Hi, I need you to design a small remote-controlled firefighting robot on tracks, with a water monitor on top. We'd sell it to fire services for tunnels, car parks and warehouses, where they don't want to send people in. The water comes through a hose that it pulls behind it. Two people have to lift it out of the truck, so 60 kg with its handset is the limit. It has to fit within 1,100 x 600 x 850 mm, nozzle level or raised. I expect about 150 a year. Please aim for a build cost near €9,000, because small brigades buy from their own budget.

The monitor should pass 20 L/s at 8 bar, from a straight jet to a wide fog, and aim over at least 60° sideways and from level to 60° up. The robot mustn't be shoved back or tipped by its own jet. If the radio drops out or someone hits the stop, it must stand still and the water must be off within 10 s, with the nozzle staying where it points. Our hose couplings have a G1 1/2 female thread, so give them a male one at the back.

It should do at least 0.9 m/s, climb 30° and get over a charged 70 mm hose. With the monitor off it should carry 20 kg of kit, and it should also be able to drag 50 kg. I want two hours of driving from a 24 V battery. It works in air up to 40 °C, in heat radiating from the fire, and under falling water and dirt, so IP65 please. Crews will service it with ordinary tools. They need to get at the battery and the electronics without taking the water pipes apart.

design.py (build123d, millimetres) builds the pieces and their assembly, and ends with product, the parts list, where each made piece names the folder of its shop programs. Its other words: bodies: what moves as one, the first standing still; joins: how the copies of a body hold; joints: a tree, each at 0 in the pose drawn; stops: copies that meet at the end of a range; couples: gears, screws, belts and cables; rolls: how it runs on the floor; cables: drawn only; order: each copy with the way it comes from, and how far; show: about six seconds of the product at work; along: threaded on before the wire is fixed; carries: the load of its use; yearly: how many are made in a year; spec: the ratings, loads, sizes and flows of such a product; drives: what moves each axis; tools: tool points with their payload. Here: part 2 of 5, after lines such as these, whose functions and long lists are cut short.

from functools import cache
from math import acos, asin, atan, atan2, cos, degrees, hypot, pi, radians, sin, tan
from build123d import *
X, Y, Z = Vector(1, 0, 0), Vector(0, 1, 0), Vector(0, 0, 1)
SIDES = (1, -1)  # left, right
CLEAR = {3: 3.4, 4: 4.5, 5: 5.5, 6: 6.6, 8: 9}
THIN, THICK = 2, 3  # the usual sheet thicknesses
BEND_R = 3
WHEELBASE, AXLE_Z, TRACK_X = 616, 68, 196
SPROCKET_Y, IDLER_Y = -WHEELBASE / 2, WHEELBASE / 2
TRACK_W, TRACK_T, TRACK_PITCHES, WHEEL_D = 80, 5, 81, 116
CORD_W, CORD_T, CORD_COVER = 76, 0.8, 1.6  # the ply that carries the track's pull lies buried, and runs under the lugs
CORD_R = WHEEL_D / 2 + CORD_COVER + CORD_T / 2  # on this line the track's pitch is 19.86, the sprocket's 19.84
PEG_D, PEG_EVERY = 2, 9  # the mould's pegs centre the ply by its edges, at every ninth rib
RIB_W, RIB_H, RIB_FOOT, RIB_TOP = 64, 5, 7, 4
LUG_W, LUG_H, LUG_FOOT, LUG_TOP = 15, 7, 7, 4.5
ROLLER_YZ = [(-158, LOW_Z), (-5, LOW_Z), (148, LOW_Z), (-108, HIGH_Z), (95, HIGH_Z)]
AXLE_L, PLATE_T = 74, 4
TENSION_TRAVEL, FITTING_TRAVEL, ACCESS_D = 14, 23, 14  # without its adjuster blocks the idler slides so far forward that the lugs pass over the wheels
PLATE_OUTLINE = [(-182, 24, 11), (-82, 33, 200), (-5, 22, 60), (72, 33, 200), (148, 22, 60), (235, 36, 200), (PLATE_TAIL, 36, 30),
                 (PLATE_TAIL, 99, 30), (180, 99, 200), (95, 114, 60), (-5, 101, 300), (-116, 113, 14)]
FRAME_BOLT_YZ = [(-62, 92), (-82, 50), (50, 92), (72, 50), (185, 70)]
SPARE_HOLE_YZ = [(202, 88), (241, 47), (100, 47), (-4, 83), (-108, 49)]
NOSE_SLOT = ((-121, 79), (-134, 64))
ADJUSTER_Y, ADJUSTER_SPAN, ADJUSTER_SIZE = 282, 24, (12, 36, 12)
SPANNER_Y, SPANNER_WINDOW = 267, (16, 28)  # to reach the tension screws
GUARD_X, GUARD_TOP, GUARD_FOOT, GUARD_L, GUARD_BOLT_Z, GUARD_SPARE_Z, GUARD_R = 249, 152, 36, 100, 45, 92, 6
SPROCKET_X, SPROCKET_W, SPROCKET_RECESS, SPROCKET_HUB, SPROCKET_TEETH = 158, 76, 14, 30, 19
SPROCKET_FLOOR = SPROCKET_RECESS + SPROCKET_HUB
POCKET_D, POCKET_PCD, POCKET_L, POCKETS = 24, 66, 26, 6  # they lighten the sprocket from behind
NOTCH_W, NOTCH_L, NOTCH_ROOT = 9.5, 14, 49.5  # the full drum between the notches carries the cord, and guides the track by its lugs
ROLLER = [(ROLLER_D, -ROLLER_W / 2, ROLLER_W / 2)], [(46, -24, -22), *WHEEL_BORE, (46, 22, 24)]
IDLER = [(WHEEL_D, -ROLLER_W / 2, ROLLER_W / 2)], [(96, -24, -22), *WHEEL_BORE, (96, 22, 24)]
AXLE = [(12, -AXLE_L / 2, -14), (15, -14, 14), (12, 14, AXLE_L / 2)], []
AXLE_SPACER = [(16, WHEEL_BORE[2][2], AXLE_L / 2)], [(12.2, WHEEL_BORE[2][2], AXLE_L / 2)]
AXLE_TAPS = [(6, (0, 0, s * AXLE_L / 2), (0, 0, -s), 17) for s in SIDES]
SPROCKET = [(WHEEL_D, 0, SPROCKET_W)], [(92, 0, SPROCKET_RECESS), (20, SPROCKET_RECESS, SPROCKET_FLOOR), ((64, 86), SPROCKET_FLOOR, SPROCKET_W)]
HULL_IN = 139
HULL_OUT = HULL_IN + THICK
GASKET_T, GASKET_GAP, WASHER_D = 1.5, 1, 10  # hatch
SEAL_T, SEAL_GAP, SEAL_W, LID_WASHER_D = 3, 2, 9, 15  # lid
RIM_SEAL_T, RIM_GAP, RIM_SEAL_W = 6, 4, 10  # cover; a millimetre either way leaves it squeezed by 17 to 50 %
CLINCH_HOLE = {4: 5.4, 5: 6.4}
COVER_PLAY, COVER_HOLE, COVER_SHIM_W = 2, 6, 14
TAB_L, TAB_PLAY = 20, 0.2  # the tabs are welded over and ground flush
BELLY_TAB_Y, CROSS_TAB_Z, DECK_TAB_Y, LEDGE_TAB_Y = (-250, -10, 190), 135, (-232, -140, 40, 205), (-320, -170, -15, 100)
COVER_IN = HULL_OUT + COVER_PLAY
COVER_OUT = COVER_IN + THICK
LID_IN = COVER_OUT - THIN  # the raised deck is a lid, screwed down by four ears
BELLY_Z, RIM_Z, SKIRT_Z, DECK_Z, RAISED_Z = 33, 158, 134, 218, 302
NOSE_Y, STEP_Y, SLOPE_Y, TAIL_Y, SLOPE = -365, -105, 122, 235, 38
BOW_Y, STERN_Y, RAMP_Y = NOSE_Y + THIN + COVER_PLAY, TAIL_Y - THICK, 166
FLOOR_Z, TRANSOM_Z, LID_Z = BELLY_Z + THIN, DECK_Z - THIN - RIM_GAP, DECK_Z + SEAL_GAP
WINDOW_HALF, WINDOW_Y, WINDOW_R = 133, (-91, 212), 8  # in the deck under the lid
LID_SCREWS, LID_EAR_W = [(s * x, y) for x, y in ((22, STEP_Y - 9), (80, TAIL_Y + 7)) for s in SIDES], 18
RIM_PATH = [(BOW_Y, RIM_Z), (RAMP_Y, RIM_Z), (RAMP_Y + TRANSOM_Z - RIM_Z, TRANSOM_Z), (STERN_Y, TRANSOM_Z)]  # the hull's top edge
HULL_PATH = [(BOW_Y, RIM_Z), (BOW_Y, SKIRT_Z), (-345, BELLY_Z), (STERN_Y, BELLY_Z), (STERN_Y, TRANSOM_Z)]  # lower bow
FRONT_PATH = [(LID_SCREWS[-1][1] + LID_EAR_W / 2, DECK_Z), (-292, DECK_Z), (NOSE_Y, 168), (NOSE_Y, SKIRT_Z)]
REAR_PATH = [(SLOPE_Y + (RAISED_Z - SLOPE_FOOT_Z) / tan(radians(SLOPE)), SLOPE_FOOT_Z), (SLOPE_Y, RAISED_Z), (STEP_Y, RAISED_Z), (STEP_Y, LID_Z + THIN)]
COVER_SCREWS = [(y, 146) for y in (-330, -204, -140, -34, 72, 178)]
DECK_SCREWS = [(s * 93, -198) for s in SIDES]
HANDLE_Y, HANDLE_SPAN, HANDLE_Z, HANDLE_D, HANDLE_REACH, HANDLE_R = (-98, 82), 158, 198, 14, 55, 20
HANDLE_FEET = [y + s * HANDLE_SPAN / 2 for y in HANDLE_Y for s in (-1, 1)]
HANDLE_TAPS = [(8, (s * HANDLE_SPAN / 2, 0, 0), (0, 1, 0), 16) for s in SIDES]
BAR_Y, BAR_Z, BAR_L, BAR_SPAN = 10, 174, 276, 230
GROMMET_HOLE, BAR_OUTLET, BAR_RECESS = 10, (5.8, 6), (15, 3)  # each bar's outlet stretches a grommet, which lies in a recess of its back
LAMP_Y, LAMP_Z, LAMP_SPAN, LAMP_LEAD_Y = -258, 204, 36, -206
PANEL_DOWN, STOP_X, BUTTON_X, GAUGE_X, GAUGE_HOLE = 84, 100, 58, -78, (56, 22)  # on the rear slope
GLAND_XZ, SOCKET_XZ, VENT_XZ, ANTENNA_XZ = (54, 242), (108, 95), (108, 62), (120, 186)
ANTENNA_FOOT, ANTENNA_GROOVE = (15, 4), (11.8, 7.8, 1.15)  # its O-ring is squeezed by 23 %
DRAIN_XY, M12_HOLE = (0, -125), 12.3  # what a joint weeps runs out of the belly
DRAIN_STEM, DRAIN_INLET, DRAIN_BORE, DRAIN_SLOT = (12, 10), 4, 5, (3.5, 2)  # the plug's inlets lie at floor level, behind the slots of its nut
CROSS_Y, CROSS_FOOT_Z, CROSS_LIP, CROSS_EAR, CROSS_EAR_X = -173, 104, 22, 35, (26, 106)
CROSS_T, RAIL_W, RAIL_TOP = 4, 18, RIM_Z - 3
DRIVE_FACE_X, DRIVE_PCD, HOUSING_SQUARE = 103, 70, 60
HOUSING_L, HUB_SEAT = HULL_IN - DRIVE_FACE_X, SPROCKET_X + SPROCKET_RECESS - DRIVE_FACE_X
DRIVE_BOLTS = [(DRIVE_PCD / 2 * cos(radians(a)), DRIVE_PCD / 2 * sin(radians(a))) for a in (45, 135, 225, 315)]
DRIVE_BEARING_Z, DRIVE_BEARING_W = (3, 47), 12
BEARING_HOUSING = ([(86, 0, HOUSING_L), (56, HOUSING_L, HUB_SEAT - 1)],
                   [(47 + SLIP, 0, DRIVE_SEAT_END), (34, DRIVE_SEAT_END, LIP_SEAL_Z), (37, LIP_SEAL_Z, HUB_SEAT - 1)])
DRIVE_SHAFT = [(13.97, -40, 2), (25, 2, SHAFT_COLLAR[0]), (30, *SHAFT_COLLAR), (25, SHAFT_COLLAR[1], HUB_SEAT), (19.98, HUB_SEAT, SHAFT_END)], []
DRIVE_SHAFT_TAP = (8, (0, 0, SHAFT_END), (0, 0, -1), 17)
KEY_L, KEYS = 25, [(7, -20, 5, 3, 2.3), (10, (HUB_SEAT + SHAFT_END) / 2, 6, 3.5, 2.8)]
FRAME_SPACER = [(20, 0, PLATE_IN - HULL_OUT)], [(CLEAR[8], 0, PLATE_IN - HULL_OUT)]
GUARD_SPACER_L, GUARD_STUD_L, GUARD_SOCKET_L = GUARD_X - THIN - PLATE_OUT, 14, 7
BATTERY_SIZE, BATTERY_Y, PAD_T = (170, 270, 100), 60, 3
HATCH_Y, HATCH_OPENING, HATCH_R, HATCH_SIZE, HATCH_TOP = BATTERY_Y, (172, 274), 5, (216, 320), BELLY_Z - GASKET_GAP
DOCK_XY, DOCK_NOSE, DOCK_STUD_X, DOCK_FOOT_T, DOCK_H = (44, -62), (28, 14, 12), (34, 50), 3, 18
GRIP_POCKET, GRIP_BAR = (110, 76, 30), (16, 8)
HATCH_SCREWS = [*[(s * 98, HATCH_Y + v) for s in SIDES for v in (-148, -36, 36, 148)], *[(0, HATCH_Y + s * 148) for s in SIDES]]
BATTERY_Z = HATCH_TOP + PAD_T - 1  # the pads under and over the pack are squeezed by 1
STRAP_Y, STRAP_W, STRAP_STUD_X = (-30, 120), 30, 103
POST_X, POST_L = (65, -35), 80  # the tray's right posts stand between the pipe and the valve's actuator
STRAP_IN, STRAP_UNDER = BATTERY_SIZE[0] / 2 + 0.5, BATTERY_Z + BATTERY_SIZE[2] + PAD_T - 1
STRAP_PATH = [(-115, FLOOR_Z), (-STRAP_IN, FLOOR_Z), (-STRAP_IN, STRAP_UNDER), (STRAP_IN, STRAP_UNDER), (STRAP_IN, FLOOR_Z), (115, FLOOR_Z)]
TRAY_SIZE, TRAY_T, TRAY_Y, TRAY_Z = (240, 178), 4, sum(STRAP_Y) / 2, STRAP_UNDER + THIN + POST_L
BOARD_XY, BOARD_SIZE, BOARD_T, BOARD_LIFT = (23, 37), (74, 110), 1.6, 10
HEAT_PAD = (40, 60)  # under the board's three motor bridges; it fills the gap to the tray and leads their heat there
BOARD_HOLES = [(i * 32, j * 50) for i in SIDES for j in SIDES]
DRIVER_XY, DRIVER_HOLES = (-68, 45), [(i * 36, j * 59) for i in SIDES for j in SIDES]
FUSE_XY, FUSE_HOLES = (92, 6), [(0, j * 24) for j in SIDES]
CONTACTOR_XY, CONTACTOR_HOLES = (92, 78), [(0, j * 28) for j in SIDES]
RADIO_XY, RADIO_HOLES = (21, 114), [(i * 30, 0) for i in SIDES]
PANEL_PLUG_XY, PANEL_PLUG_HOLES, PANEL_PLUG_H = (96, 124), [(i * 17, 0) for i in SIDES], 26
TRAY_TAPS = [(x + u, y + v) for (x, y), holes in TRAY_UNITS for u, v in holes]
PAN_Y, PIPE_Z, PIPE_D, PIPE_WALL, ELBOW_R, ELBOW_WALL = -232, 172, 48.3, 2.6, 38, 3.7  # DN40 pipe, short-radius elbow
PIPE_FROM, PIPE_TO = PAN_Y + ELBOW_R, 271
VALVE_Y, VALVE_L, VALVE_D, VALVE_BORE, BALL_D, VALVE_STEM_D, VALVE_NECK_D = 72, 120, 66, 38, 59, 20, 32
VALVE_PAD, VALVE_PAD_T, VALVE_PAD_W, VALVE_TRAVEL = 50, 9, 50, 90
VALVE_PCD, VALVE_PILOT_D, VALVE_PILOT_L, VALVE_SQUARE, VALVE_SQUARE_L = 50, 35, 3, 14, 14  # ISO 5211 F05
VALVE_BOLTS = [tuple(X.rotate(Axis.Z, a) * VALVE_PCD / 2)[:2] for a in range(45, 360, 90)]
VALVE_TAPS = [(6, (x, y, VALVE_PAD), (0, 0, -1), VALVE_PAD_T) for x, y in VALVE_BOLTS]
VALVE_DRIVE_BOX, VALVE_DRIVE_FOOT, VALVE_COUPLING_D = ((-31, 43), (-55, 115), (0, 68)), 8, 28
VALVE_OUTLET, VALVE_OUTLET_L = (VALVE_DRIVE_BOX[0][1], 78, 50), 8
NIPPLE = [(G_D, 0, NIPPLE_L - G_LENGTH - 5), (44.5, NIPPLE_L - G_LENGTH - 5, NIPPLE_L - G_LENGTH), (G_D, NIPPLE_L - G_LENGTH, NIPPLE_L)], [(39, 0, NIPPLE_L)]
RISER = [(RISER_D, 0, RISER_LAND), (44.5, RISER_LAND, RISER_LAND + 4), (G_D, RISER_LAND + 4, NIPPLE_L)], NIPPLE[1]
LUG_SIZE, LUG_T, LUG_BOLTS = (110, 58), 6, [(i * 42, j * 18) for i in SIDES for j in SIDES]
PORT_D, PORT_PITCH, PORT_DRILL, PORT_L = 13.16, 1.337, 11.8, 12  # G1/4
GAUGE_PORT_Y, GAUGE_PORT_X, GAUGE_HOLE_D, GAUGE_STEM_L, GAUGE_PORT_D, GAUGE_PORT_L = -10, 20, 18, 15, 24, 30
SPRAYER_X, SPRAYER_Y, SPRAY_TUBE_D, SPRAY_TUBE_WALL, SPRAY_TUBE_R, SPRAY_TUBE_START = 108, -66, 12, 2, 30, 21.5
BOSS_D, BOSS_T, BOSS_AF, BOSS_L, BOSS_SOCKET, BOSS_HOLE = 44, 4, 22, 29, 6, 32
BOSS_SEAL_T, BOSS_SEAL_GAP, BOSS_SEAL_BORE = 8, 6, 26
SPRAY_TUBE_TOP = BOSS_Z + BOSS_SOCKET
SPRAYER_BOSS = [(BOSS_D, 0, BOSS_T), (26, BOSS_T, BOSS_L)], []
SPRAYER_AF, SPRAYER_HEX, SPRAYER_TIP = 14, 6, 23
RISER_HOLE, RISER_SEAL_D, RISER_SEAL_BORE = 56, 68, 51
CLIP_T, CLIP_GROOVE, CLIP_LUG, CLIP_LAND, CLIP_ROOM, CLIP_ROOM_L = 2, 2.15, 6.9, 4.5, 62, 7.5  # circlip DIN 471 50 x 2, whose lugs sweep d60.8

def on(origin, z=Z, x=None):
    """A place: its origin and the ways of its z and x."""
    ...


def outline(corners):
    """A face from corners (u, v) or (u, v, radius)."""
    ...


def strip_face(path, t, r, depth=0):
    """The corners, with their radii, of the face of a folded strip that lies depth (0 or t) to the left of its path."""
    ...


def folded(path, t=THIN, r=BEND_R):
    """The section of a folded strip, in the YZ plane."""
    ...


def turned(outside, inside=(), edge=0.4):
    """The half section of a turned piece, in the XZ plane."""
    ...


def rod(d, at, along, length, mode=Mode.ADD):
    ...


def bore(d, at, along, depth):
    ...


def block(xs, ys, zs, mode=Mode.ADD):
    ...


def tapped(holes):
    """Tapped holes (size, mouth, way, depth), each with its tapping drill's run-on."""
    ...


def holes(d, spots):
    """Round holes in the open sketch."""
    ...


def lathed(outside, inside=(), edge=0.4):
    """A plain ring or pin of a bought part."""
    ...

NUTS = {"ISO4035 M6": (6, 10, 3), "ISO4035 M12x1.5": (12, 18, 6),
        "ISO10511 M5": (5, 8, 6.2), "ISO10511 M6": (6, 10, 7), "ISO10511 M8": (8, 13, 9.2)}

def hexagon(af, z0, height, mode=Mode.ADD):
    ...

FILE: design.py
@cache
def make_circlip():
    with BuildPart() as clip:
        with BuildSketch():
            with Locations((0, -1.2)):
                Circle(27.4)
            with BuildSketch(mode=Mode.PRIVATE) as lugs:
                Circle(23.5 + CLIP_LUG)
                Rectangle(19, 40, align=(Align.CENTER, Align.MIN), mode=Mode.INTERSECT)
            add(lugs.sketch)
            Circle(23.5, mode=Mode.SUBTRACT)
            Rectangle(5, 40, align=(Align.CENTER, Align.MIN), mode=Mode.SUBTRACT)
            holes(2.5, [(s * 6, 26.5) for s in SIDES])
        extrude(amount=-CLIP_T)
    return clip.part


@cache
def make_key(width):
    with BuildPart() as key:
        with BuildSketch(Plane.YZ):
            SlotOverall(KEY_L, width, rotation=90)
        extrude(amount=width)
    return key.part


def keyway(key, z0, z1):
    r, _, width, _, depth = key
    block((0, r + depth), (-width / 2, width / 2), (z0, z1), Mode.SUBTRACT)


@cache
def make_gland(thread, af, high):
    with BuildPart() as gland:
        rod(thread, (0, 0, 0), -Z, 8 if thread < 20 else 10)
        hexagon(af, 0, 3.5)
        revolve(Plane.XZ * outline([(0, 0), (thread / 2, 0), (thread / 2, 5.5), (0.55 * af, 5.5), (0.55 * af, high, 3), (0, high)]), Axis.Z)
        bore(0.62 * thread, (0, 0, -10), Z, high + 10)
    return gland.part


@cache
def make_lock_nut(thread, af):
    with BuildPart() as nut:
        hexagon(af, 0, 4)
        bore(thread, (0, 0, 0), Z, 4)
    return nut.part


@cache
def make_clinch_nut(size):
    outside = {4: 7.9, 5: 8.7}[size]
    return lathed(((CLINCH_HOLE[size], -0.9, 0), (outside, 0, 2)), ((size, -0.9, 2),), 0.1)


def make_grease_nipple():
    with BuildPart() as nipple:
        rod(6, (0, 0, 0), -Z, 5.5)
        hexagon(7, 0, 3)
        revolve(Plane.XZ * outline([(0, 3), (2.9, 3), (2.2, 5.5), (3.25, 7.5, 1.5), (1.8, 10), (0, 10)]), Axis.Z)
    return nipple.part


def make_grommet(cable):
    return lathed(((12, -THICK - 2, -THICK), (GROMMET_HOLE, -THICK, 0), (14, 0, 2.5)), ((cable, -THICK - 2, 2.5),), 0.8)


# ================================================================ hull and covers
PANEL_WAY = (Vector(0, *REAR_PATH[0]) - Vector(0, *REAR_PATH[1])).normalized()
PANEL_UP = X.cross(PANEL_WAY)


def on_panel(x):
    """A place on the sloping rear panel."""
    return on(Vector(x, *REAR_PATH[1]) + PANEL_WAY * PANEL_DOWN, PANEL_UP, X)


def tabs(half, places, z0, z1):
    """Tabs that reach through a side plate, on both edges of a flat strip that is 2 x half wide."""
    for y in places:
        block((-half - THICK, half + THICK), (y - TAB_L / 2, y + TAB_L / 2), (z0, z1))


def tab_slots(size, spots):
    """Slots and notches for tabs of that size, in the open sketch."""
    with Locations(*spots):
        Rectangle(size[0] + TAB_PLAY, size[1] + TAB_PLAY, mode=Mode.SUBTRACT)


def make_hull_pan():
    with BuildPart() as pan:
        extrude(folded(HULL_PATH), HULL_IN, both=True)
        tabs(HULL_IN, BELLY_TAB_Y, BELLY_Z, FLOOR_Z)
        with BuildSketch(Plane.XY.offset(BELLY_Z)):
            with Locations((0, HATCH_Y)):
                RectangleRounded(*HATCH_OPENING, HATCH_R)
            with Locations(*HATCH_SCREWS):
                Circle(CLINCH_HOLE[5] / 2)
            with Locations(*[(s * STRAP_STUD_X, y) for s in SIDES for y in STRAP_Y]):
                Circle(2.5)
            with Locations(DRAIN_XY):
                Circle(M12_HOLE / 2)
        extrude(amount=THIN, mode=Mode.SUBTRACT)
        for d, (x, z) in ((PIPE_D + 1.7, (0, PIPE_Z)), (20.3, SOCKET_XZ), (M12_HOLE, VENT_XZ), (CLEAR[6], ANTENNA_XZ), *[(CLEAR[6], (u, PIPE_Z + v)) for u, v in LUG_BOLTS]):
            bore(d, (x, STERN_Y, z), -Y, THIN)
    return pan.part


def make_hull_side():
    with BuildPart() as side:
        with BuildSketch():
            add(outline([*strip_face(HULL_PATH, THIN, BEND_R), RIM_PATH[2], (*RIM_PATH[1], BEND_R + THIN + RIM_GAP)]))
            holes(BEARING_HOUSING[0][1][0] + 0.4, [(SPROCKET_Y, AXLE_Z)])
            holes(CLEAR[5], [(SPROCKET_Y + u, AXLE_Z + v) for u, v in DRIVE_BOLTS])
            holes(CLEAR[8], FRAME_BOLT_YZ)
            holes(CLINCH_HOLE[5], COVER_SCREWS)
            tab_slots((TAB_L, 2 * THIN - TAB_PLAY), [(y, BELLY_Z) for y in BELLY_TAB_Y])
            tab_slots((CROSS_T, TAB_L), [(CROSS_Y + CROSS_T / 2, CROSS_TAB_Z)])
        extrude(amount=THICK)
    return side.part


EAR_UNDER = DECK_Z - THIN - CROSS_T
CROSS_PATH = [(CROSS_Y - CROSS_EAR, EAR_UNDER), (CROSS_Y, EAR_UNDER), (CROSS_Y, CROSS_FOOT_Z), (CROSS_Y + CROSS_LIP, CROSS_FOOT_Z)]


def make_cross_member():
    """It carries the feed pipe; the deck is screwed to its two ears, and takes the jet's push from them."""
    with BuildPart() as member:
        extrude(folded(CROSS_PATH, CROSS_T, CROSS_T), HULL_IN, both=True)
        block((-HULL_OUT, HULL_OUT), (CROSS_Y, CROSS_Y + CROSS_T), (CROSS_TAB_Z - TAB_L / 2, CROSS_TAB_Z + TAB_L / 2))
        with BuildSketch(Plane.XZ.offset(-CROSS_Y - CROSS_T)):
            with Locations((0, DECK_Z)):
                SlotCenterToCenter(2 * (DECK_Z - PIPE_Z), 2 * CROSS_EAR_X[0], rotation=90)
            for s in SIDES:
                add(outline([(s * CROSS_EAR_X[1], DECK_Z), (s * CROSS_EAR_X[1], RIM_Z, 10), (s * HULL_IN, RIM_Z), (s * HULL_IN, DECK_Z)]))
            with Locations(*[(u, PIPE_Z + v) for u, v in LUG_BOLTS]):
                Circle(CLEAR[6] / 2)
        extrude(amount=CROSS_EAR + CROSS_T, mode=Mode.SUBTRACT)
        for x, y in DECK_SCREWS:
            bore(CLINCH_HOLE[4], (x, y, EAR_UNDER), Z, CROSS_T)
    return member.part


RAIL_Y = (CROSS_Y + CROSS_T, STERN_Y - THIN)


def make_rim_rail():
    """The top flange of a hull side, against the moment of the track frame."""
    with BuildPart() as rail:
        with BuildSketch():
            Rectangle(RAIL_W, RAIL_Y[1] - RAIL_Y[0])
        extrude(amount=THICK)
    return rail.part


def deck_window(wider=0, mode=Mode.SUBTRACT):
    with Locations((0, sum(WINDOW_Y) / 2)):
        RectangleRounded(2 * (WINDOW_HALF + wider), WINDOW_Y[1] - WINDOW_Y[0] + 2 * wider, WINDOW_R + wider, mode=mode)


def lid_ears(screws, mode=Mode.ADD):
    """A round-ended ear for each screw, reaching out from under the lid."""
    for x, y in screws:
        with Locations((x, y - 5 if y > 0 else y + 5)):
            SlotCenterToCenter(10, LID_EAR_W - 0.2, rotation=90, mode=mode)


def make_front_hood():
    """Nose and deck; the deck runs on round its window to the tail."""
    with BuildPart() as hood:
        extrude(folded(FRONT_PATH), COVER_IN, both=True)
        tabs(COVER_IN, DECK_TAB_Y, DECK_Z - THIN, DECK_Z)
        with BuildSketch(Plane.XY.offset(DECK_Z)):
            with Locations((0, TAIL_Y)):
                Rectangle(2 * COVER_OUT, 2 * LID_EAR_W, align=(Align.CENTER, Align.MIN))
            lid_ears(LID_SCREWS[2:], Mode.SUBTRACT)
            deck_window(mode=Mode.ADD)
            for d, spots in ((RISER_HOLE, [(0, PAN_Y)]), (CLEAR[4], DECK_SCREWS), (CLINCH_HOLE[5], LID_SCREWS)):
                with Locations(*spots):
                    Circle(d / 2)
        extrude(amount=-THIN, mode=Mode.SUBTRACT)
    return hood.part


LEDGE_Z, GROMMET_YZ = RIM_Z + RIM_GAP, [(LAMP_LEAD_Y, LAMP_Z - 2), (BAR_Y, BAR_Z)]


def make_cover_side():
    with BuildPart() as side:
        with BuildSketch():
            add(outline([(TAIL_Y, DECK_Z), *strip_face(FRONT_PATH, THIN, BEND_R)[1:], (TAIL_Y, SKIRT_Z, 3)]))
            holes(COVER_HOLE, COVER_SCREWS)
            holes(CLEAR[8], [(y, HANDLE_Z) for y in HANDLE_FEET])
            holes(CLEAR[4], [(y + s * span / 2, z) for y, z, span in ((LAMP_Y, LAMP_Z, LAMP_SPAN), (BAR_Y, BAR_Z, BAR_SPAN)) for s in SIDES])
            holes(GROMMET_HOLE, GROMMET_YZ)
            tab_slots((TAB_L, 2 * THIN - TAB_PLAY), [(y, DECK_Z) for y in DECK_TAB_Y])
            tab_slots((TAB_L, THIN), [(y, LEDGE_Z + THIN / 2) for y in LEDGE_TAB_Y])
        extrude(amount=THICK)
    return side.part


# Ledges inside the cover, and at the tail the deck itself, carry the foam into which the hull's top edges press
SEAL_PATH = [(NOSE_Y + THIN, LEDGE_Z), *[corner[:2] for corner in strip_face(RIM_PATH, RIM_GAP, 0, RIM_GAP)[1:3]], (TAIL_Y, TRANSOM_Z + RIM_GAP)]
LEDGE_PATH = [*SEAL_PATH[:2], tuple(v - THIN * cos(pi / 4) for v in SEAL_PATH[2])]


def make_side_ledge():
    """With tabs on both edges, it serves on either side."""
    with BuildPart() as ledge:
        extrude(folded(LEDGE_PATH), RIM_SEAL_W / 2, both=True)
        tabs(RIM_SEAL_W / 2, LEDGE_TAB_Y, LEDGE_Z, LEDGE_Z + THIN)
    return ledge.part


def make_bow_ledge():
    with BuildPart() as ledge:
        with BuildSketch():
            Rectangle(2 * (COVER_IN - RIM_SEAL_W), RIM_SEAL_W)
        extrude(amount=THIN)
    return ledge.part


def make_rim_seal():
    over, under = ([corner[:2] for corner in strip_face(SEAL_PATH, RIM_SEAL_T, 0, depth)] for depth in (0, -RIM_SEAL_T))
    section = outline([over[0], (*over[1], BEND_R + THIN), *over[2:], *under[:1:-1], (*under[1], BEND_R + THIN + RIM_SEAL_T), under[0]])
    with BuildPart() as seal:
        extrude(Plane.YZ * section, COVER_IN, both=True)
        block((RIM_SEAL_W - COVER_IN, COVER_IN - RIM_SEAL_W), (SEAL_PATH[0][0] + RIM_SEAL_W, TAIL_Y - RIM_SEAL_W), (SKIRT_Z, DECK_Z), Mode.SUBTRACT)
    return seal.part


def make_cover_shim():
    """It is pushed up from the skirt's edge, along x, over its screw."""
    foot = COVER_SCREWS[0][1] - SKIRT_Z
    with BuildPart() as shim:
        with BuildSketch():
            with Locations((-foot, 0)):
                RectangleRounded(foot + 6, COVER_SHIM_W, 2, align=(Align.MIN, Align.CENTER))
            with Locations((foot / 2, 0)):
                SlotCenterToCenter(foot, CLEAR[5], mode=Mode.SUBTRACT)
        extrude(amount=COVER_PLAY)
    return shim.part


def make_rear_hood():
    with BuildPart() as hood:
        extrude(folded(REAR_PATH), LID_IN, both=True)
        for s in SIDES:
            bore(BOSS_HOLE, (s * SPRAYER_X, SPRAYER_Y, RAISED_Z), -Z, THIN)
        bore(20.3, (GLAND_XZ[0], STEP_Y, GLAND_XZ[1]), Y, THIN)
        with BuildSketch(Plane(on_panel(0))):
            with Locations((STOP_X, 0)):
                Circle(22.3 / 2)  # IEC 60947 22 mm button
            with Locations((BUTTON_X, 0)):
                Circle(19.2 / 2)
            with Locations((GAUGE_X, 0)):
                RectangleRounded(*GAUGE_HOLE, 1)
        extrude(amount=-THIN, mode=Mode.SUBTRACT)
    return hood.part


def make_rear_cheek():
    with BuildPart() as cheek:
        with BuildSketch():
            add(outline([(REAR_PATH[0][0], REAR_PATH[-1][1]), *strip_face(REAR_PATH, THIN, BEND_R)]))
        extrude(amount=THIN)
    return cheek.part


def make_lid_frame():
    """The lid's flat foot; its lip at the tail is a grip."""
    with BuildPart() as frame:
        with BuildSketch():
            with Locations((0, STEP_Y)):
                Rectangle(2 * COVER_OUT, TAIL_Y - STEP_Y, align=(Align.CENTER, Align.MIN))
            lid_ears(LID_SCREWS)
            deck_window()
            holes(CLEAR[5], LID_SCREWS)
        extrude(amount=THIN)
    return frame.part


def make_lid_gasket():
    with BuildPart() as gasket:
        with BuildSketch():
            deck_window(2 + SEAL_W, Mode.ADD)
            deck_window(2)
        extrude(amount=SEAL_T)
    return gasket.part


def make_boss_seal():
    with BuildPart() as seal:
        with BuildSketch():
            Circle(BOSS_D / 2)
            Circle(BOSS_SEAL_BORE / 2, mode=Mode.SUBTRACT)
        extrude(amount=BOSS_SEAL_T)
    return seal.part


def make_battery_hatch():
    with BuildPart() as hatch:
        with BuildSketch():
            with Locations((0, HATCH_Y)):
                RectangleRounded(*HATCH_SIZE, 10)
            holes(CLEAR[5], HATCH_SCREWS)
        extrude(amount=THICK)
    return hatch.part


def make_hatch_gasket():
    with BuildPart() as gasket:
        with BuildSketch():
            with Locations((0, HATCH_Y)):
                RectangleRounded(*HATCH_SIZE, 10)
                RectangleRounded(*HATCH_OPENING, HATCH_R, mode=Mode.SUBTRACT)
            holes(WASHER_D, HATCH_SCREWS)
        extrude(amount=GASKET_T)
    return gasket.part


def make_riser_seal():
    with BuildPart() as seal:
        with BuildSketch():
            Circle(RISER_SEAL_D / 2)
            Circle(RISER_SEAL_BORE / 2, mode=Mode.SUBTRACT)
        extrude(amount=THIN)
    return seal.part


def make_handle():
    with BuildPart() as handle:
        with BuildLine() as way:
            FilletPolyline((-HANDLE_SPAN / 2, 0), (-HANDLE_SPAN / 2, HANDLE_REACH), (HANDLE_SPAN / 2, HANDLE_REACH), (HANDLE_SPAN / 2, 0), radius=HANDLE_R)
        with BuildSketch(Plane((-HANDLE_SPAN / 2, 0, 0), z_dir=Y)):
            Circle(HANDLE_D / 2)
        sweep(path=way.line)
        tapped(HANDLE_TAPS)
    return handle.part


# ================================================================ running gear
def track_stations(phase=0):
    """A place on the track's inner face at each pitch of its cord: x along the track, y outward."""
    r, places = CORD_R, []
    half = WHEELBASE + pi * r
    for k in range(TRACK_PITCHES):
        lap, s = divmod((k + phase) * 2 * half / TRACK_PITCHES, half)
        run = min(max(s - pi * r / 2, 0), WHEELBASE)
        swing = degrees((s - run) / r)
        places.append(Rot(0, 0, 180 * lap) * Pos(run - WHEELBASE / 2, 0) * Rot(0, 0, 90 - swing) * Pos(0, WHEEL_D / 2))
    return places


def track_lugs(side, start, width, taper=0):
    """The drive lugs of the outer (1) or inner (-1) edge. The rows are half a pitch apart, so that the mould's halves part between them"""
    lug = outline([(-LUG_FOOT / 2, 0.5), (-LUG_TOP / 2, -LUG_H), (LUG_TOP / 2, -LUG_H), (LUG_FOOT / 2, 0.5)])
    section, along = Pos(0, 0, side * start) * lug, Z * side * width
    tooth = Solid.make_loft([section.wire(), Pos(along) * section.wire().offset_2d(abs(width) * tan(radians(taper)), Kind.INTERSECTION)], True) if taper else Solid.extrude(section, along)
    return [at * tooth for at in track_stations(0 if side > 0 else 0.5)]


@cache
def make_track_cord():
    with BuildPart() as cord:
        with BuildSketch():
            SlotCenterToCenter(WHEELBASE, 2 * CORD_R + CORD_T)
            SlotCenterToCenter(WHEELBASE, 2 * CORD_R - CORD_T, mode=Mode.SUBTRACT)
        extrude(amount=CORD_W / 2, both=True)
    return cord.part


@cache
def make_track():
    rib = outline([(-RIB_FOOT / 2, TRACK_T - 0.5), (RIB_FOOT / 2, TRACK_T - 0.5), (RIB_TOP / 2, TRACK_T + RIB_H), (-RIB_TOP / 2, TRACK_T + RIB_H)])
    tread, cord = Solid.extrude(Pos(0, 0, -RIB_W / 2) * rib, Z * RIB_W), make_track_cord()
    with BuildPart() as track:
        with BuildSketch():
            SlotCenterToCenter(WHEELBASE, WHEEL_D + 2 * TRACK_T)
            SlotCenterToCenter(WHEELBASE, WHEEL_D, mode=Mode.SUBTRACT)
        extrude(amount=TRACK_W / 2, both=True)
        add(cord, mode=Mode.SUBTRACT)
        add([at * tread for at in track_stations()] + [lug for side in SIDES for lug in track_lugs(side, TRACK_W / 2 - LUG_W, LUG_W)])
        pegs = [Solid.make_cylinder(PEG_D / 2, TRACK_W, Plane((0, CORD_R - WHEEL_D / 2, side * CORD_W / 2), z_dir=Z * side)) for side in SIDES]
        add([at * peg for at in track_stations()[::PEG_EVERY] for peg in pegs], mode=Mode.SUBTRACT)
    return track.part


NOTCH_ROWS = ((0, 0), (SPROCKET_W - NOTCH_L, 180 / SPROCKET_TEETH))  # where each row begins, and its first notch
POCKET_SPOTS = [tuple(X.rotate(Axis.Z, (k + 0.5) * 360 / POCKETS) * POCKET_PCD / 2)[:2] for k in range(POCKETS)]


def make_sprocket():
    with BuildPart() as sprocket:
        revolve(turned(*SPROCKET), Axis.Z)
        for z, first in NOTCH_ROWS:
            with BuildSketch(Plane.XY.offset(z)):
                with PolarLocations(NOTCH_ROOT + NOTCH_W, SPROCKET_TEETH, first):
                    SlotOverall(2 * NOTCH_W, NOTCH_W)
            extrude(amount=NOTCH_L, mode=Mode.SUBTRACT)
        for x, y in POCKET_SPOTS:
            bore(POCKET_D, (x, y, SPROCKET_RECESS), Z, POCKET_L)
        keyway(KEYS[1], SPROCKET_RECESS, SPROCKET_FLOOR)
    return sprocket.part


def make_sprocket_washer():
    with BuildPart() as washer:
        with BuildSketch():
            Circle(16)
            holes(CLEAR[8], [(0, 0)])
        extrude(amount=THICK)
    return washer.part


def make_roller():
    with BuildPart() as roller:
        revolve(turned(*ROLLER), Axis.Z)
    return roller.part


def make_idler():
    with BuildPart() as idler:
        revolve(turned(*IDLER), Axis.Z)
    return idler.part


def make_axle():
    with BuildPart() as axle:
        revolve(turned(*AXLE), Axis.Z)
        tapped(AXLE_TAPS)
    return axle.part


def make_axle_spacer():
    with BuildPart() as spacer:
        revolve(turned(*AXLE_SPACER), Axis.Z)
    return spacer.part


def track_plate(bolt_hole, guard_slot):
    with BuildSketch() as plate:
        add(outline(PLATE_OUTLINE))
        holes(CLEAR[6], ROLLER_YZ)
        holes(bolt_hole, FRAME_BOLT_YZ)
        holes(CLEAR[5], SPARE_HOLE_YZ + [(ADJUSTER_Y, AXLE_Z + s * ADJUSTER_SPAN / 2) for s in SIDES])
        forward = TENSION_TRAVEL / 2 if guard_slot else FITTING_TRAVEL
        with Locations(*[(IDLER_Y + (TENSION_TRAVEL / 2 - forward) / 2, z) for z in (AXLE_Z, GUARD_BOLT_Z)[:1 + guard_slot]]):
            SlotCenterToCenter(TENSION_TRAVEL / 2 + forward, CLEAR[6], mode=Mode.SUBTRACT)
        with Locations((SPANNER_Y, AXLE_Z)):
            RectangleRounded(*SPANNER_WINDOW, 5, mode=Mode.SUBTRACT)
        SlotCenterPoint((Vector(NOSE_SLOT[0]) + Vector(NOSE_SLOT[1])) / 2, NOSE_SLOT[0], 6, mode=Mode.SUBTRACT)
    return plate.sketch


def make_outer_track_plate():
    face = track_plate(ACCESS_D, True)
    with BuildPart() as plate:
        extrude(face, PLATE_T)
    return plate.part


def make_inner_track_plate():
    face = track_plate(CLEAR[8], False)
    with BuildPart() as plate:
        extrude(face, PLATE_T)
    return plate.part


ADJUSTER_OUT = 6  # from the plate to the tension screw
ADJUSTER_TAPS = [*[(5, (0, s * ADJUSTER_SPAN / 2, 0), (0, 0, 1), ADJUSTER_SIZE[2]) for s in SIDES], (6, (-ADJUSTER_SIZE[0] / 2, 0, ADJUSTER_OUT), (1, 0, 0), ADJUSTER_SIZE[0])]


def make_adjuster_block():
    with BuildPart() as adjuster:
        Box(*ADJUSTER_SIZE, align=(Align.CENTER, Align.CENTER, Align.MIN))
        tapped(ADJUSTER_TAPS)
    return adjuster.part


GUARD_PATH = [(GUARD_X, GUARD_FOOT), (GUARD_X, GUARD_TOP), (TRACK_X - TRACK_W / 2, GUARD_TOP)]


def make_track_guard():
    with BuildPart() as guard:
        extrude(folded(GUARD_PATH, THIN, GUARD_R), GUARD_L / 2, both=True)
        chamfer(guard.edges().filter_by(Axis.Y).group_by(Axis.Z)[0], 20)
        fillet(guard.edges().filter_by(Axis.Z).group_by(Axis.Y)[0], 6)
        for d, z in ((CLEAR[6], AXLE_Z), (CLEAR[6], GUARD_BOLT_Z), (CLEAR[5], GUARD_SPARE_Z)):
            bore(d, (0, GUARD_X, z), -Y, THIN)
    return guard.part


def make_frame_spacer():
    with BuildPart() as spacer:
        revolve(turned(*FRAME_SPACER), Axis.Z)
    return spacer.part


def make_guard_spacer():
    """The upper one is the idler axle's outer screw: the guard comes off it and bares the spanner window, while the idler stays fast."""
    with BuildPart() as spacer:
        hexagon(10, 0, GUARD_SPACER_L)
        rod(6, (0, 0, 0), -Z, GUARD_STUD_L)
        bore(6, (0, 0, GUARD_SPACER_L), -Z, GUARD_SOCKET_L)
    return spacer.part


def make_guard_nut():
    with BuildPart() as nut:
        rod(14, (0, 0, 0), Z, 1.2)
        hexagon(10, 0, 6)
        bore(6, (0, 0, 0), Z, 6)
    return nut.part

# ================================================================ track drives
def make_bearing_housing():
    with BuildPart() as housing:
        revolve(turned(*BEARING_HOUSING), Axis.Z)
        with BuildSketch():
            Rectangle(HOUSING_SQUARE, HOUSING_SQUARE)
            holes(CLEAR[5], DRIVE_BOLTS)
        extrude(amount=HUB_SEAT, mode=Mode.INTERSECT)
    return housing.part


def make_drive_shaft():
    with BuildPart() as shaft:
        revolve(turned(*DRIVE_SHAFT), Axis.Z)
        tapped([DRIVE_SHAFT_TAP])
        for r, z, width, seat, _ in KEYS:
            with BuildSketch(Plane.YZ.offset(r - seat)):
                with Locations((0, z)):
                    SlotOverall(KEY_L, width, rotation=90)
            extrude(amount=width, mode=Mode.SUBTRACT)
    return shaft.part


GEARMOTOR_TAPS = [(5, (x, y, 0), (0, 0, -1), 13) for x, y in DRIVE_BOLTS]
GEARMOTOR_MID, GEARMOTOR_END = -36, 196


def make_drive_gearmotor():
    """Right-angle reducer, servo motor, brake and encoder, one behind the other along x."""
    with BuildPart() as unit:
        with BuildSketch():
            RectangleRounded(62, 62, 5)
        extrude(amount=-68)
        rod(46.95, (0, 0, 0), Z, DRIVE_BEARING_Z[0])
        rod(54, (30, 0, GEARMOTOR_MID), X, 28)
        with BuildSketch(Plane.YZ.offset(58)):
            with Locations((0, GEARMOTOR_MID)):
                RectangleRounded(60, 60, 9)
        extrude(amount=85)
        rod(57, (143, 0, GEARMOTOR_MID), X, 32)
        rod(50, (175, 0, GEARMOTOR_MID), X, GEARMOTOR_END - 175)
        bore(25.2, (0, 0, 0), -Z, 54)
        bore(41, (0, 0, 0), Z, DRIVE_BEARING_Z[0])
        tapped(GEARMOTOR_TAPS)
    return unit.part


def make_drive_output():
    with BuildPart() as hollow:
        revolve(turned([(25, -53.8, -1)], [(14, -53.8, -1)]), Axis.Z)
        keyway(KEYS[0], -54, 0)
    return hollow.part


# ================================================================ battery and electrics
def make_battery_pad():
    with BuildPart() as pad:
        with BuildSketch():
            RectangleRounded(BATTERY_SIZE[0] - 10, BATTERY_SIZE[1] - 10, 8)
        extrude(amount=PAD_T)
    return pad.part


def make_strap_pad():
    with BuildPart() as pad:
        with BuildSketch():
            RectangleRounded(BATTERY_SIZE[0] - 14, STRAP_W - 2, 3)
        extrude(amount=PAD_T)
    return pad.part


def make_battery():
    with BuildPart() as battery:
        Box(*BATTERY_SIZE, align=(Align.CENTER, Align.CENTER, Align.MIN))
        fillet(battery.edges(), 5)
        for y in STRAP_Y:
            for s in SIDES:  # ribs that keep the pack between its straps
                block((-22, 22), (y - BATTERY_Y + s * (STRAP_W / 2 + 0.5), y - BATTERY_Y + s * (STRAP_W / 2 + 5)), (BATTERY_SIZE[2], BATTERY_SIZE[2] + 2 * THIN))
        with Locations((DOCK_XY[0], DOCK_XY[1] - BATTERY_Y, BATTERY_SIZE[2])):  # socket for power and charging
            Box(DOCK_NOSE[0] + 0.6, DOCK_NOSE[1] + 0.6, 2 * DOCK_NOSE[2] + 2, mode=Mode.SUBTRACT)
        Box(*GRIP_POCKET, align=(Align.CENTER, Align.CENTER, Align.MIN), mode=Mode.SUBTRACT)
        Box(GRIP_POCKET[0], *GRIP_BAR, align=(Align.CENTER, Align.CENTER, Align.MIN))
    return battery.part


DOCK_Z, DOCK_FACE = STRAP_UNDER + THIN, DOCK_XY[1] - 11
DOCK_STUDS = [(x, STRAP_Y[0]) for x in DOCK_STUD_X]


def make_battery_dock():
    """A foot on the strap, and a floating plug with a tapered nose that looks down."""
    x, y, top = *DOCK_XY, BATTERY_Z + BATTERY_SIZE[2]
    with BuildPart() as dock:
        block((x - 17, x + 13), (y, STRAP_Y[0] + 8), (DOCK_Z, DOCK_Z + DOCK_FOOT_T))
        block((x - 17, x + 17), (DOCK_FACE, y + 10), (top + 1, top + 1 + DOCK_H))
        with Locations((x, y, top + 1)):
            Box(*DOCK_NOSE[:2], DOCK_NOSE[2] + 1, align=(Align.CENTER, Align.CENTER, Align.MAX))
        chamfer(dock.faces().sort_by(Axis.Z)[0].edges(), 3)
        for spot in DOCK_STUDS:
            bore(CLEAR[5], (*spot, DOCK_Z), Z, DOCK_FOOT_T)
    return dock.part


def make_battery_strap():
    with BuildPart() as strap:
        extrude(folded(STRAP_PATH), STRAP_W / 2, both=True)
        for s in SIDES:
            bore(CLEAR[5] + 0.5, (0, s * STRAP_STUD_X, FLOOR_Z), Z, THIN)
        for x in POST_X + DOCK_STUD_X:
            bore(5, (0, -x, STRAP_UNDER), Z, THIN)
    return strap.part


def make_tray_post():
    with BuildPart() as post:
        hexagon(10, 0, POST_L)
        bore(5, (0, 0, 0), Z, 12)
        bore(5, (0, 0, POST_L), -Z, 12)
    return post.part


def make_tray():
    with BuildPart() as tray:
        with BuildSketch():
            with Locations((0, TRAY_Y)):
                RectangleRounded(*TRAY_SIZE, 8)
            holes(CLEAR[5], [(x, y) for x in POST_X for y in STRAP_Y])
            holes(4.2, [(BOARD_XY[0] + u, BOARD_XY[1] + v) for u, v in BOARD_HOLES])
            holes(4, TRAY_TAPS)
        extrude(amount=TRAY_T)
    return tray.part


def make_heat_pad():
    with BuildPart() as pad:
        Box(*HEAT_PAD, BOARD_LIFT - TRAY_T, align=(Align.CENTER, Align.CENTER, Align.MIN))
    return pad.part


def make_controller_board():
    with BuildPart() as board:
        with BuildSketch():
            Rectangle(*BOARD_SIZE)
            holes(3.2, BOARD_HOLES)
        extrude(amount=BOARD_T)
    return board.part


def footed(size, spots):
    """The 2 mm mounting foot of a bought unit."""
    with BuildSketch() as foot:
        RectangleRounded(*size, 3)
        holes(CLEAR[4], spots)
    return foot.sketch


def make_servo_driver():
    foot = footed((96, 130), DRIVER_HOLES)
    with BuildPart() as driver:
        extrude(foot, 2)
        block((-48, 48), (-52, 52), (2, 26))
        for x in range(-42, 43, 12):
            block((x - 1, x + 1), (-30, 30), (26, 36))
        for s in SIDES:
            block((-44, 44), (s * 38, s * 50), (26, 36))  # power and signal terminals
    return driver.part


def make_fuse_holder():
    foot = footed((30, 58), FUSE_HOLES)
    with BuildPart() as holder:
        extrude(foot, 2)
        block((-13, 13), (-18, 18), (2, 22))
    return holder.part


def make_contactor():
    foot = footed((44, 68), CONTACTOR_HOLES)
    with BuildPart() as contactor:
        extrude(foot, 2)
        rod(42, (0, 0, 2), Z, 36)
        for s in SIDES:
            rod(9, (s * 11, 0, 38), Z, 6)
    return contactor.part


def make_radio():
    foot = footed((70, 28), RADIO_HOLES)
    with BuildPart() as radio:
        extrude(foot, 2)
        block((-24, 24), (-14, 14), (2, 20))
    return radio.part


def make_panel_plug():
    """The socket on the tray, with the plug of the lid's lead in it."""
    foot = footed((46, 16), PANEL_PLUG_HOLES)
    with BuildPart() as connector:
        extrude(foot, 2)
        block((-11, 11), (-8, 8), (2, 16))
        block((-9, 9), (-6, 6), (16, PANEL_PLUG_H))
        block((-3, 3), (6, 9), (12, PANEL_PLUG_H - 2))  # latch
    return connector.part


TRANSMITTER_L = 48


def make_pressure_transmitter():
    with BuildPart() as transmitter:
        rod(PORT_D, (0, 0, 0), -Z, PORT_L - 1)
        hexagon(22, 0, 8)
        rod(21, (0, 0, 8), Z, 30)
        rod(12, (0, 0, 38), Z, TRANSMITTER_L - 38)
    return transmitter.part


def make_stop_button():
    return lathed(((22, -42, 0), (29, 0, 8), (20, 8, 14), (36, 14, 24)), (), 2)


def make_power_button():
    return lathed(((19, -30, 0), (22, 0, 2), (14, 2, 3)))


def make_charge_socket():
    return lathed(((20, -18, 0), (25, 0, 3), (22, 3, 14)))


def make_vent():
    return lathed(((12, -8, 0), (17, 0, 6)))


def make_drain_valve():  # its flap is drawn shut
    d, long = DRAIN_STEM
    with BuildPart() as plug:
        revolve(turned([(d, -long, 0), (17, 0, 3)], []), Axis.Z)
        bore(DRAIN_INLET, (-d / 2, 0, -THIN - 0.5), X, d)
        bore(DRAIN_BORE, (0, 0, 0), -Z, long)
        bore(DRAIN_BORE, (0, 0, 1), Z, 2)
    return plug.part


def make_drain_nut():  # castellated, with its slots on the floor
    d, af, high = NUTS["ISO4035 M12x1.5"]
    with BuildPart() as nut:
        hexagon(af, 0, high)
        bore(d, (0, 0, 0), Z, high)
        with BuildSketch():
            with PolarLocations(af / 2, 6, 30):
                Rectangle(af / 2, DRAIN_SLOT[0])
        extrude(amount=DRAIN_SLOT[1], mode=Mode.SUBTRACT)
    return nut.part


def make_gauge():
    with BuildPart() as gauge:
        with BuildSketch():
            RectangleRounded(GAUGE_HOLE[0] + 7, GAUGE_HOLE[1] + 7, 2)
        extrude(amount=2.5)
        with BuildSketch():
            RectangleRounded(GAUGE_HOLE[0] - 0.2, GAUGE_HOLE[1] - 0.2, 1)
        extrude(amount=-14)
        block((-24, 24), (-8, 8), (2, 2.5), Mode.SUBTRACT)
        for s in SIDES:  # springy catches behind the panel
            edge = s * (GAUGE_HOLE[0] / 2 - 0.1)
            extrude(Plane.XZ * outline([(edge, -THIN - 0.05), (edge + s * 0.6, -THIN - 0.05), (edge, -8)]), 4, both=True)
            block((edge - s * 1.2, edge - s * 2.6), (-6, 6), (-14, -0.5), Mode.SUBTRACT)
    return gauge.part


def make_antenna():
    """z out of the wall, y up."""
    with BuildPart() as antenna:
        rod(6, (0, 0, -8), Z, 8)
        rod(ANTENNA_FOOT[0], (0, 0, 0), Z, ANTENNA_FOOT[1])
        rod(11, (0, 0, 0), Z, 27)
        with BuildSketch():
            Circle(ANTENNA_GROOVE[0] / 2)
            Circle(ANTENNA_GROOVE[1] / 2, mode=Mode.SUBTRACT)
        extrude(amount=ANTENNA_GROOVE[2], mode=Mode.SUBTRACT)
        with Locations(on((0, -2, 21), Y)):
            Cone(4.5, 3.5, 34, align=(Align.CENTER, Align.CENTER, Align.MIN))
        rod(4, (0, 30, 21), Y, 56)
    return antenna.part


BAR_TAPS = [(4, (s * BAR_SPAN / 2, 0, 0), (0, 0, 1), 10) for s in SIDES]


def make_light_bar():
    with BuildPart() as bar:
        with BuildSketch():
            RectangleRounded(BAR_L, 26, 10)
        extrude(amount=20)
        fillet(bar.edges().group_by(Axis.Z)[-1], 5)
        block((-BAR_L / 2 + 16, BAR_L / 2 - 16), (-6, 6), (17, 20), Mode.SUBTRACT)
        bore(BAR_RECESS[0], (0, 0, 0), Z, BAR_RECESS[1])
        rod(BAR_OUTLET[0], (0, 0, BAR_RECESS[1]), -Z, BAR_RECESS[1] + BAR_OUTLET[1])  # the lead's potted outlet
        tapped(BAR_TAPS)
    return bar.part


def make_light_bar_lens():
    with BuildPart() as lens:
        block((-BAR_L / 2 + 16, BAR_L / 2 - 16), (-6, 6), (17, 19))
        with GridLocations(13.5, 1, 18, 1), Locations((0, 0, 18)):
            Sphere(4.5, arc_size1=0, align=(Align.CENTER, Align.CENTER, Align.MIN))
    return lens.part


def pod(front, axis_z):
    """Body, round head and lens hood of a lamp or camera that looks along x; its rail lies on z = 0."""
    extrude(Plane.YZ.offset(front - 76) * outline([(-13, 4), (13, 4), (15, axis_z + 6, 3), (7, axis_z + 15, 4), (-7, axis_z + 15, 4), (-15, axis_z + 6, 3)]), 50)
    for y in (-4, 0, 4):  # cooling grooves
        block((front - 68, front - 34), (y - 0.8, y + 0.8), (axis_z + 14, axis_z + 15), Mode.SUBTRACT)
    rod(27, (front - 27, 0, axis_z), X, 9)
    rod(32, (front - 18, 0, axis_z), X, 5)
    rod(29, (front - 13, 0, axis_z), X, 2)
    rod(32, (front - 11, 0, axis_z), X, 11)
    bore(25, (front, 0, axis_z), -X, 3)
    rod(10, (front - 81, 0, axis_z), X, 5)
    nut = [(8 * cos(k * pi / 3), axis_z + 8 * sin(k * pi / 3)) for k in range(6)]  # of the lead's plug
    extrude(Plane.YZ.offset(front - 80) * outline(nut), 4)


LAMP_TAPS = [(4, (s * LAMP_SPAN / 2, 0, 0), (0, 0, 1), 10) for s in SIDES]
LAMP_FRONT, LAMP_AXIS = 56, 24


def make_front_lamp():
    with BuildPart() as lamp:
        block((-25, 27), (-10, 10), (0, 10))
        pod(LAMP_FRONT, LAMP_AXIS)
        tapped(LAMP_TAPS)
    return lamp.part


def make_handset():
    half = [(61, -50), (84, -36), (101, 10), (85, 52)]
    with BuildPart() as handset:
        extrude(Pos(0, 0, 8) * outline(half + [(-x, y) for x, y in half[::-1]]), 42)
        block((-14, 14), (-50, -47), (8, 50), Mode.SUBTRACT)
        for x, y in [(i * 62, j * 28) for i in SIDES for j in SIDES]:
            rod(16, (x, y, 0), Z, 8)
    return handset.part


def make_handset_controls():
    """Face plate, sticks, switches, whip antenna and neck strap."""
    half = [(59, -45), (80, -33), (96, 10), (82, 48)]
    with BuildPart() as controls:
        extrude(Pos(0, 0, 50) * outline(half + [(-x, y) for x, y in half[::-1]]), 1)
        for x, y, high in ((58, -24, 30), (28, -30, 22), (-58, 4, 30)):
            rod(20, (x, y, 51), Z, 5)
            rod(7, (x, y, 56), Z, high - 5)
        block((-38, -4), (-26, -6), (51, 63))
        block((-12, 34), (4, 24), (51, 66))
        with Locations(on((-56, -34, 51), (0.1, 0.05, 1))):
            Cone(5, 8, 45, align=(Align.CENTER, Align.CENTER, Align.MIN))
            with Locations((0, 0, 45)):
                Cone(8, 3.5, 42, align=(Align.CENTER, Align.CENTER, Align.MIN))
            Cylinder(3, 140, align=(Align.CENTER, Align.CENTER, Align.MIN))
        rod(13, (-56, -34, 50), Z, 4)
        with BuildSketch(Plane.XY.offset(51)):
            with BuildLine():
                ThreePointArc((-42, 20), (20, 44), (82, 14))
                offset(amount=1.5)
            make_face()
        extrude(amount=56)
    return controls.part


# ================================================================ feed pipe
FEED_SPAN, INLET_SPAN = (PIPE_FROM, VALVE_Y - VALVE_L / 2), (VALVE_Y + VALVE_L / 2, PIPE_TO)


def pipe_run(start, end):
    rod(PIPE_D, (0, start, 0), Y, end - start)
    bore(PIPE_D - 2 * PIPE_WALL, (0, start, 0), Y, end - start)


def make_feed_pipe():
    with BuildPart() as pipe:
        pipe_run(*FEED_SPAN)
        bore(SPRAY_TUBE_D + 0.2, (-PIPE_D, SPRAYER_Y, 0), X, 2 * PIPE_D)
        bore(GAUGE_HOLE_D, (0, GAUGE_PORT_Y, 0), -X, PIPE_D)
    return pipe.part


def make_inlet_pipe():
    with BuildPart() as pipe:
        pipe_run(*INLET_SPAN)
    return pipe.part


def make_shut_off_valve():
    """y along the pipe, z along the stem. Its seats and its stem's packing are not drawn"""
    half, mouth = VALVE_L / 2, PIPE_D / 2 - PIPE_WALL
    wall = [(mouth, half), (PIPE_D / 2, half), (PIPE_D / 2, 34), (VALVE_D / 2, 24), (VALVE_D / 2, -24), (PIPE_D / 2, -34), (PIPE_D / 2, -half), (mouth, -half),
            (VALVE_BORE / 2, -34), (VALVE_BORE / 2, 34)]
    with BuildPart() as valve:
        revolve(outline(wall), Axis.Y)
        rod(VALVE_NECK_D, (0, 0, VALVE_BORE / 2 + 5), Z, VALVE_PAD - VALVE_BORE / 2 - 5)
        with BuildSketch(Plane.XY.offset(VALVE_PAD)):
            RectangleRounded(VALVE_PAD_W, VALVE_PAD_W, 5)
        extrude(amount=-VALVE_PAD_T)
        Sphere(BALL_D / 2 + 0.05, rotation=(90, 0, 0), mode=Mode.SUBTRACT)
        bore(VALVE_STEM_D + 0.1, (0, 0, 0), Z, VALVE_PAD)
        bore(VALVE_PILOT_D, (0, 0, VALVE_PAD), -Z, VALVE_PILOT_L)
        for hole in VALVE_TAPS:
            bore(*hole)
    return valve.part


def make_valve_ball():
    """Shut, as it stands without supply."""
    with BuildPart() as ball:
        Sphere(BALL_D / 2)
        rod(VALVE_STEM_D, (0, 0, 0), Z, VALVE_PAD)
        block((-VALVE_SQUARE / 2, VALVE_SQUARE / 2), (-VALVE_SQUARE / 2, VALVE_SQUARE / 2), (VALVE_PAD, VALVE_PAD + VALVE_SQUARE_L))
        chamfer(ball.faces().sort_by(Axis.Z)[-1].edges(), 1)
        bore(VALVE_BORE, (-BALL_D, 0, 0), X, 2 * BALL_D)
    return ball.part


def make_valve_actuator():
    with BuildPart() as actuator:
        block(*VALVE_DRIVE_BOX)
        fillet(actuator.edges().filter_by(Axis.Z), 4)
        rod(VALVE_PILOT_D - 0.1, (0, 0, 0), -Z, VALVE_PILOT_L - 0.5)
        chamfer(actuator.faces().sort_by(Axis.Z)[0].edges(), 0.5)
        bore(VALVE_COUPLING_D + 0.1, (0, 0, -VALVE_PILOT_L), Z, VALVE_PILOT_L + VALVE_SQUARE_L + 6)
        for x, y in VALVE_BOLTS:
            bore(CLEAR[6], (x, y, 0), Z, VALVE_DRIVE_FOOT)
            bore(11, (x, y, VALVE_DRIVE_FOOT), Z, VALVE_DRIVE_BOX[2][1])
        rod(12, VALVE_OUTLET, X, VALVE_OUTLET_L)
    return actuator.part


def make_valve_coupling():
    with BuildPart() as coupling:
        rod(VALVE_COUPLING_D, (0, 0, 0.5), Z, VALVE_SQUARE_L + 5.4)
        Box(VALVE_SQUARE + 0.05, VALVE_SQUARE + 0.05, 2 * VALVE_SQUARE_L + 2, mode=Mode.SUBTRACT)
    return coupling.part


def make_elbow():
    with BuildPart() as elbow:
        with BuildSketch(Plane.XZ):
            with Locations((0, -ELBOW_R)):
                Circle(PIPE_D / 2)
                Circle(PIPE_D / 2 - ELBOW_WALL, mode=Mode.SUBTRACT)
        revolve(axis=-Axis.X, revolution_arc=90)
    return elbow.part


def make_pipe_nipple():
    with BuildPart() as nipple:
        revolve(turned(*NIPPLE), Axis.Z)
    return nipple.part


def make_riser():
    with BuildPart() as riser:
        revolve(turned(*RISER), Axis.Z)
    return riser.part


def make_gauge_port():
    floor = GAUGE_PORT_L - PORT_L
    return lathed(((GAUGE_HOLE_D - 0.2, 0, GAUGE_STEM_L), (GAUGE_PORT_D, GAUGE_STEM_L, GAUGE_PORT_L)), ((8, 0, floor), (PORT_D, floor, GAUGE_PORT_L)))


def make_pipe_lug():
    with BuildPart() as lug:
        with BuildSketch():
            RectangleRounded(*LUG_SIZE, 5)
            holes(PIPE_D + 0.3, [(0, 0)])
            holes(CLEAR[6], LUG_BOLTS)
        extrude(amount=LUG_T)
    return lug.part


def make_sprayer_tube():
    with BuildPart() as tube:
        with BuildLine() as way:
            FilletPolyline((SPRAY_TUBE_START, 0, PIPE_Z), (SPRAYER_X, 0, PIPE_Z), (SPRAYER_X, 0, SPRAY_TUBE_TOP), radius=SPRAY_TUBE_R)
        with BuildSketch(Plane((SPRAY_TUBE_START, 0, PIPE_Z), z_dir=X)):
            Circle(SPRAY_TUBE_D / 2)
            Circle(SPRAY_TUBE_D / 2 - SPRAY_TUBE_WALL, mode=Mode.SUBTRACT)
        sweep(path=way.line)
    return tube.part


def make_sprayer_boss():
    with BuildPart() as boss:
        revolve(turned(*SPRAYER_BOSS), Axis.Z)
        with BuildSketch(Plane.XY.offset(BOSS_T)):
            Circle(BOSS_D / 2)
            RegularPolygon(BOSS_AF / 2, 6, major_radius=False, mode=Mode.SUBTRACT)
        extrude(amount=BOSS_L, mode=Mode.SUBTRACT)
        bore(SPRAY_TUBE_D + 0.2, (0, 0, 0), Z, BOSS_SOCKET)
        bore(SPRAY_TUBE_D - 2 * SPRAY_TUBE_WALL, (0, 0, 0), Z, BOSS_L)
        bore(PORT_DRILL, (0, 0, BOSS_L), -Z, PORT_L + 3)
        bore(PORT_D, (0, 0, BOSS_L), -Z, PORT_L)
    return boss.part


def make_sprayer():
    """Spiral nozzle: the turns of its tapering vane peel the jet into cones of drops, which fall back over deck, shroud and tracks. The turns are drawn as rings"""
    with BuildPart() as sprayer:
        rod(PORT_D, (0, 0, 0), -Z, PORT_L - 2)
        hexagon(SPRAYER_AF, 0, SPRAYER_HEX)
        with Locations((0, 0, SPRAYER_HEX)):
            Cone(6.5, 4, SPRAYER_TIP - SPRAYER_HEX, align=(Align.CENTER, Align.CENTER, Align.MIN))
        for k in range(3):
            z = SPRAYER_HEX + 2 + 5 * k
            block((-7, 7), (-7, 2.5) if k % 2 else (-2.5, 7), (z, z + 2.5), Mode.SUBTRACT)
        bore(2.4, (0, 0, -PORT_L), Z, PORT_L + SPRAYER_TIP - 2)
    return sprayer.part
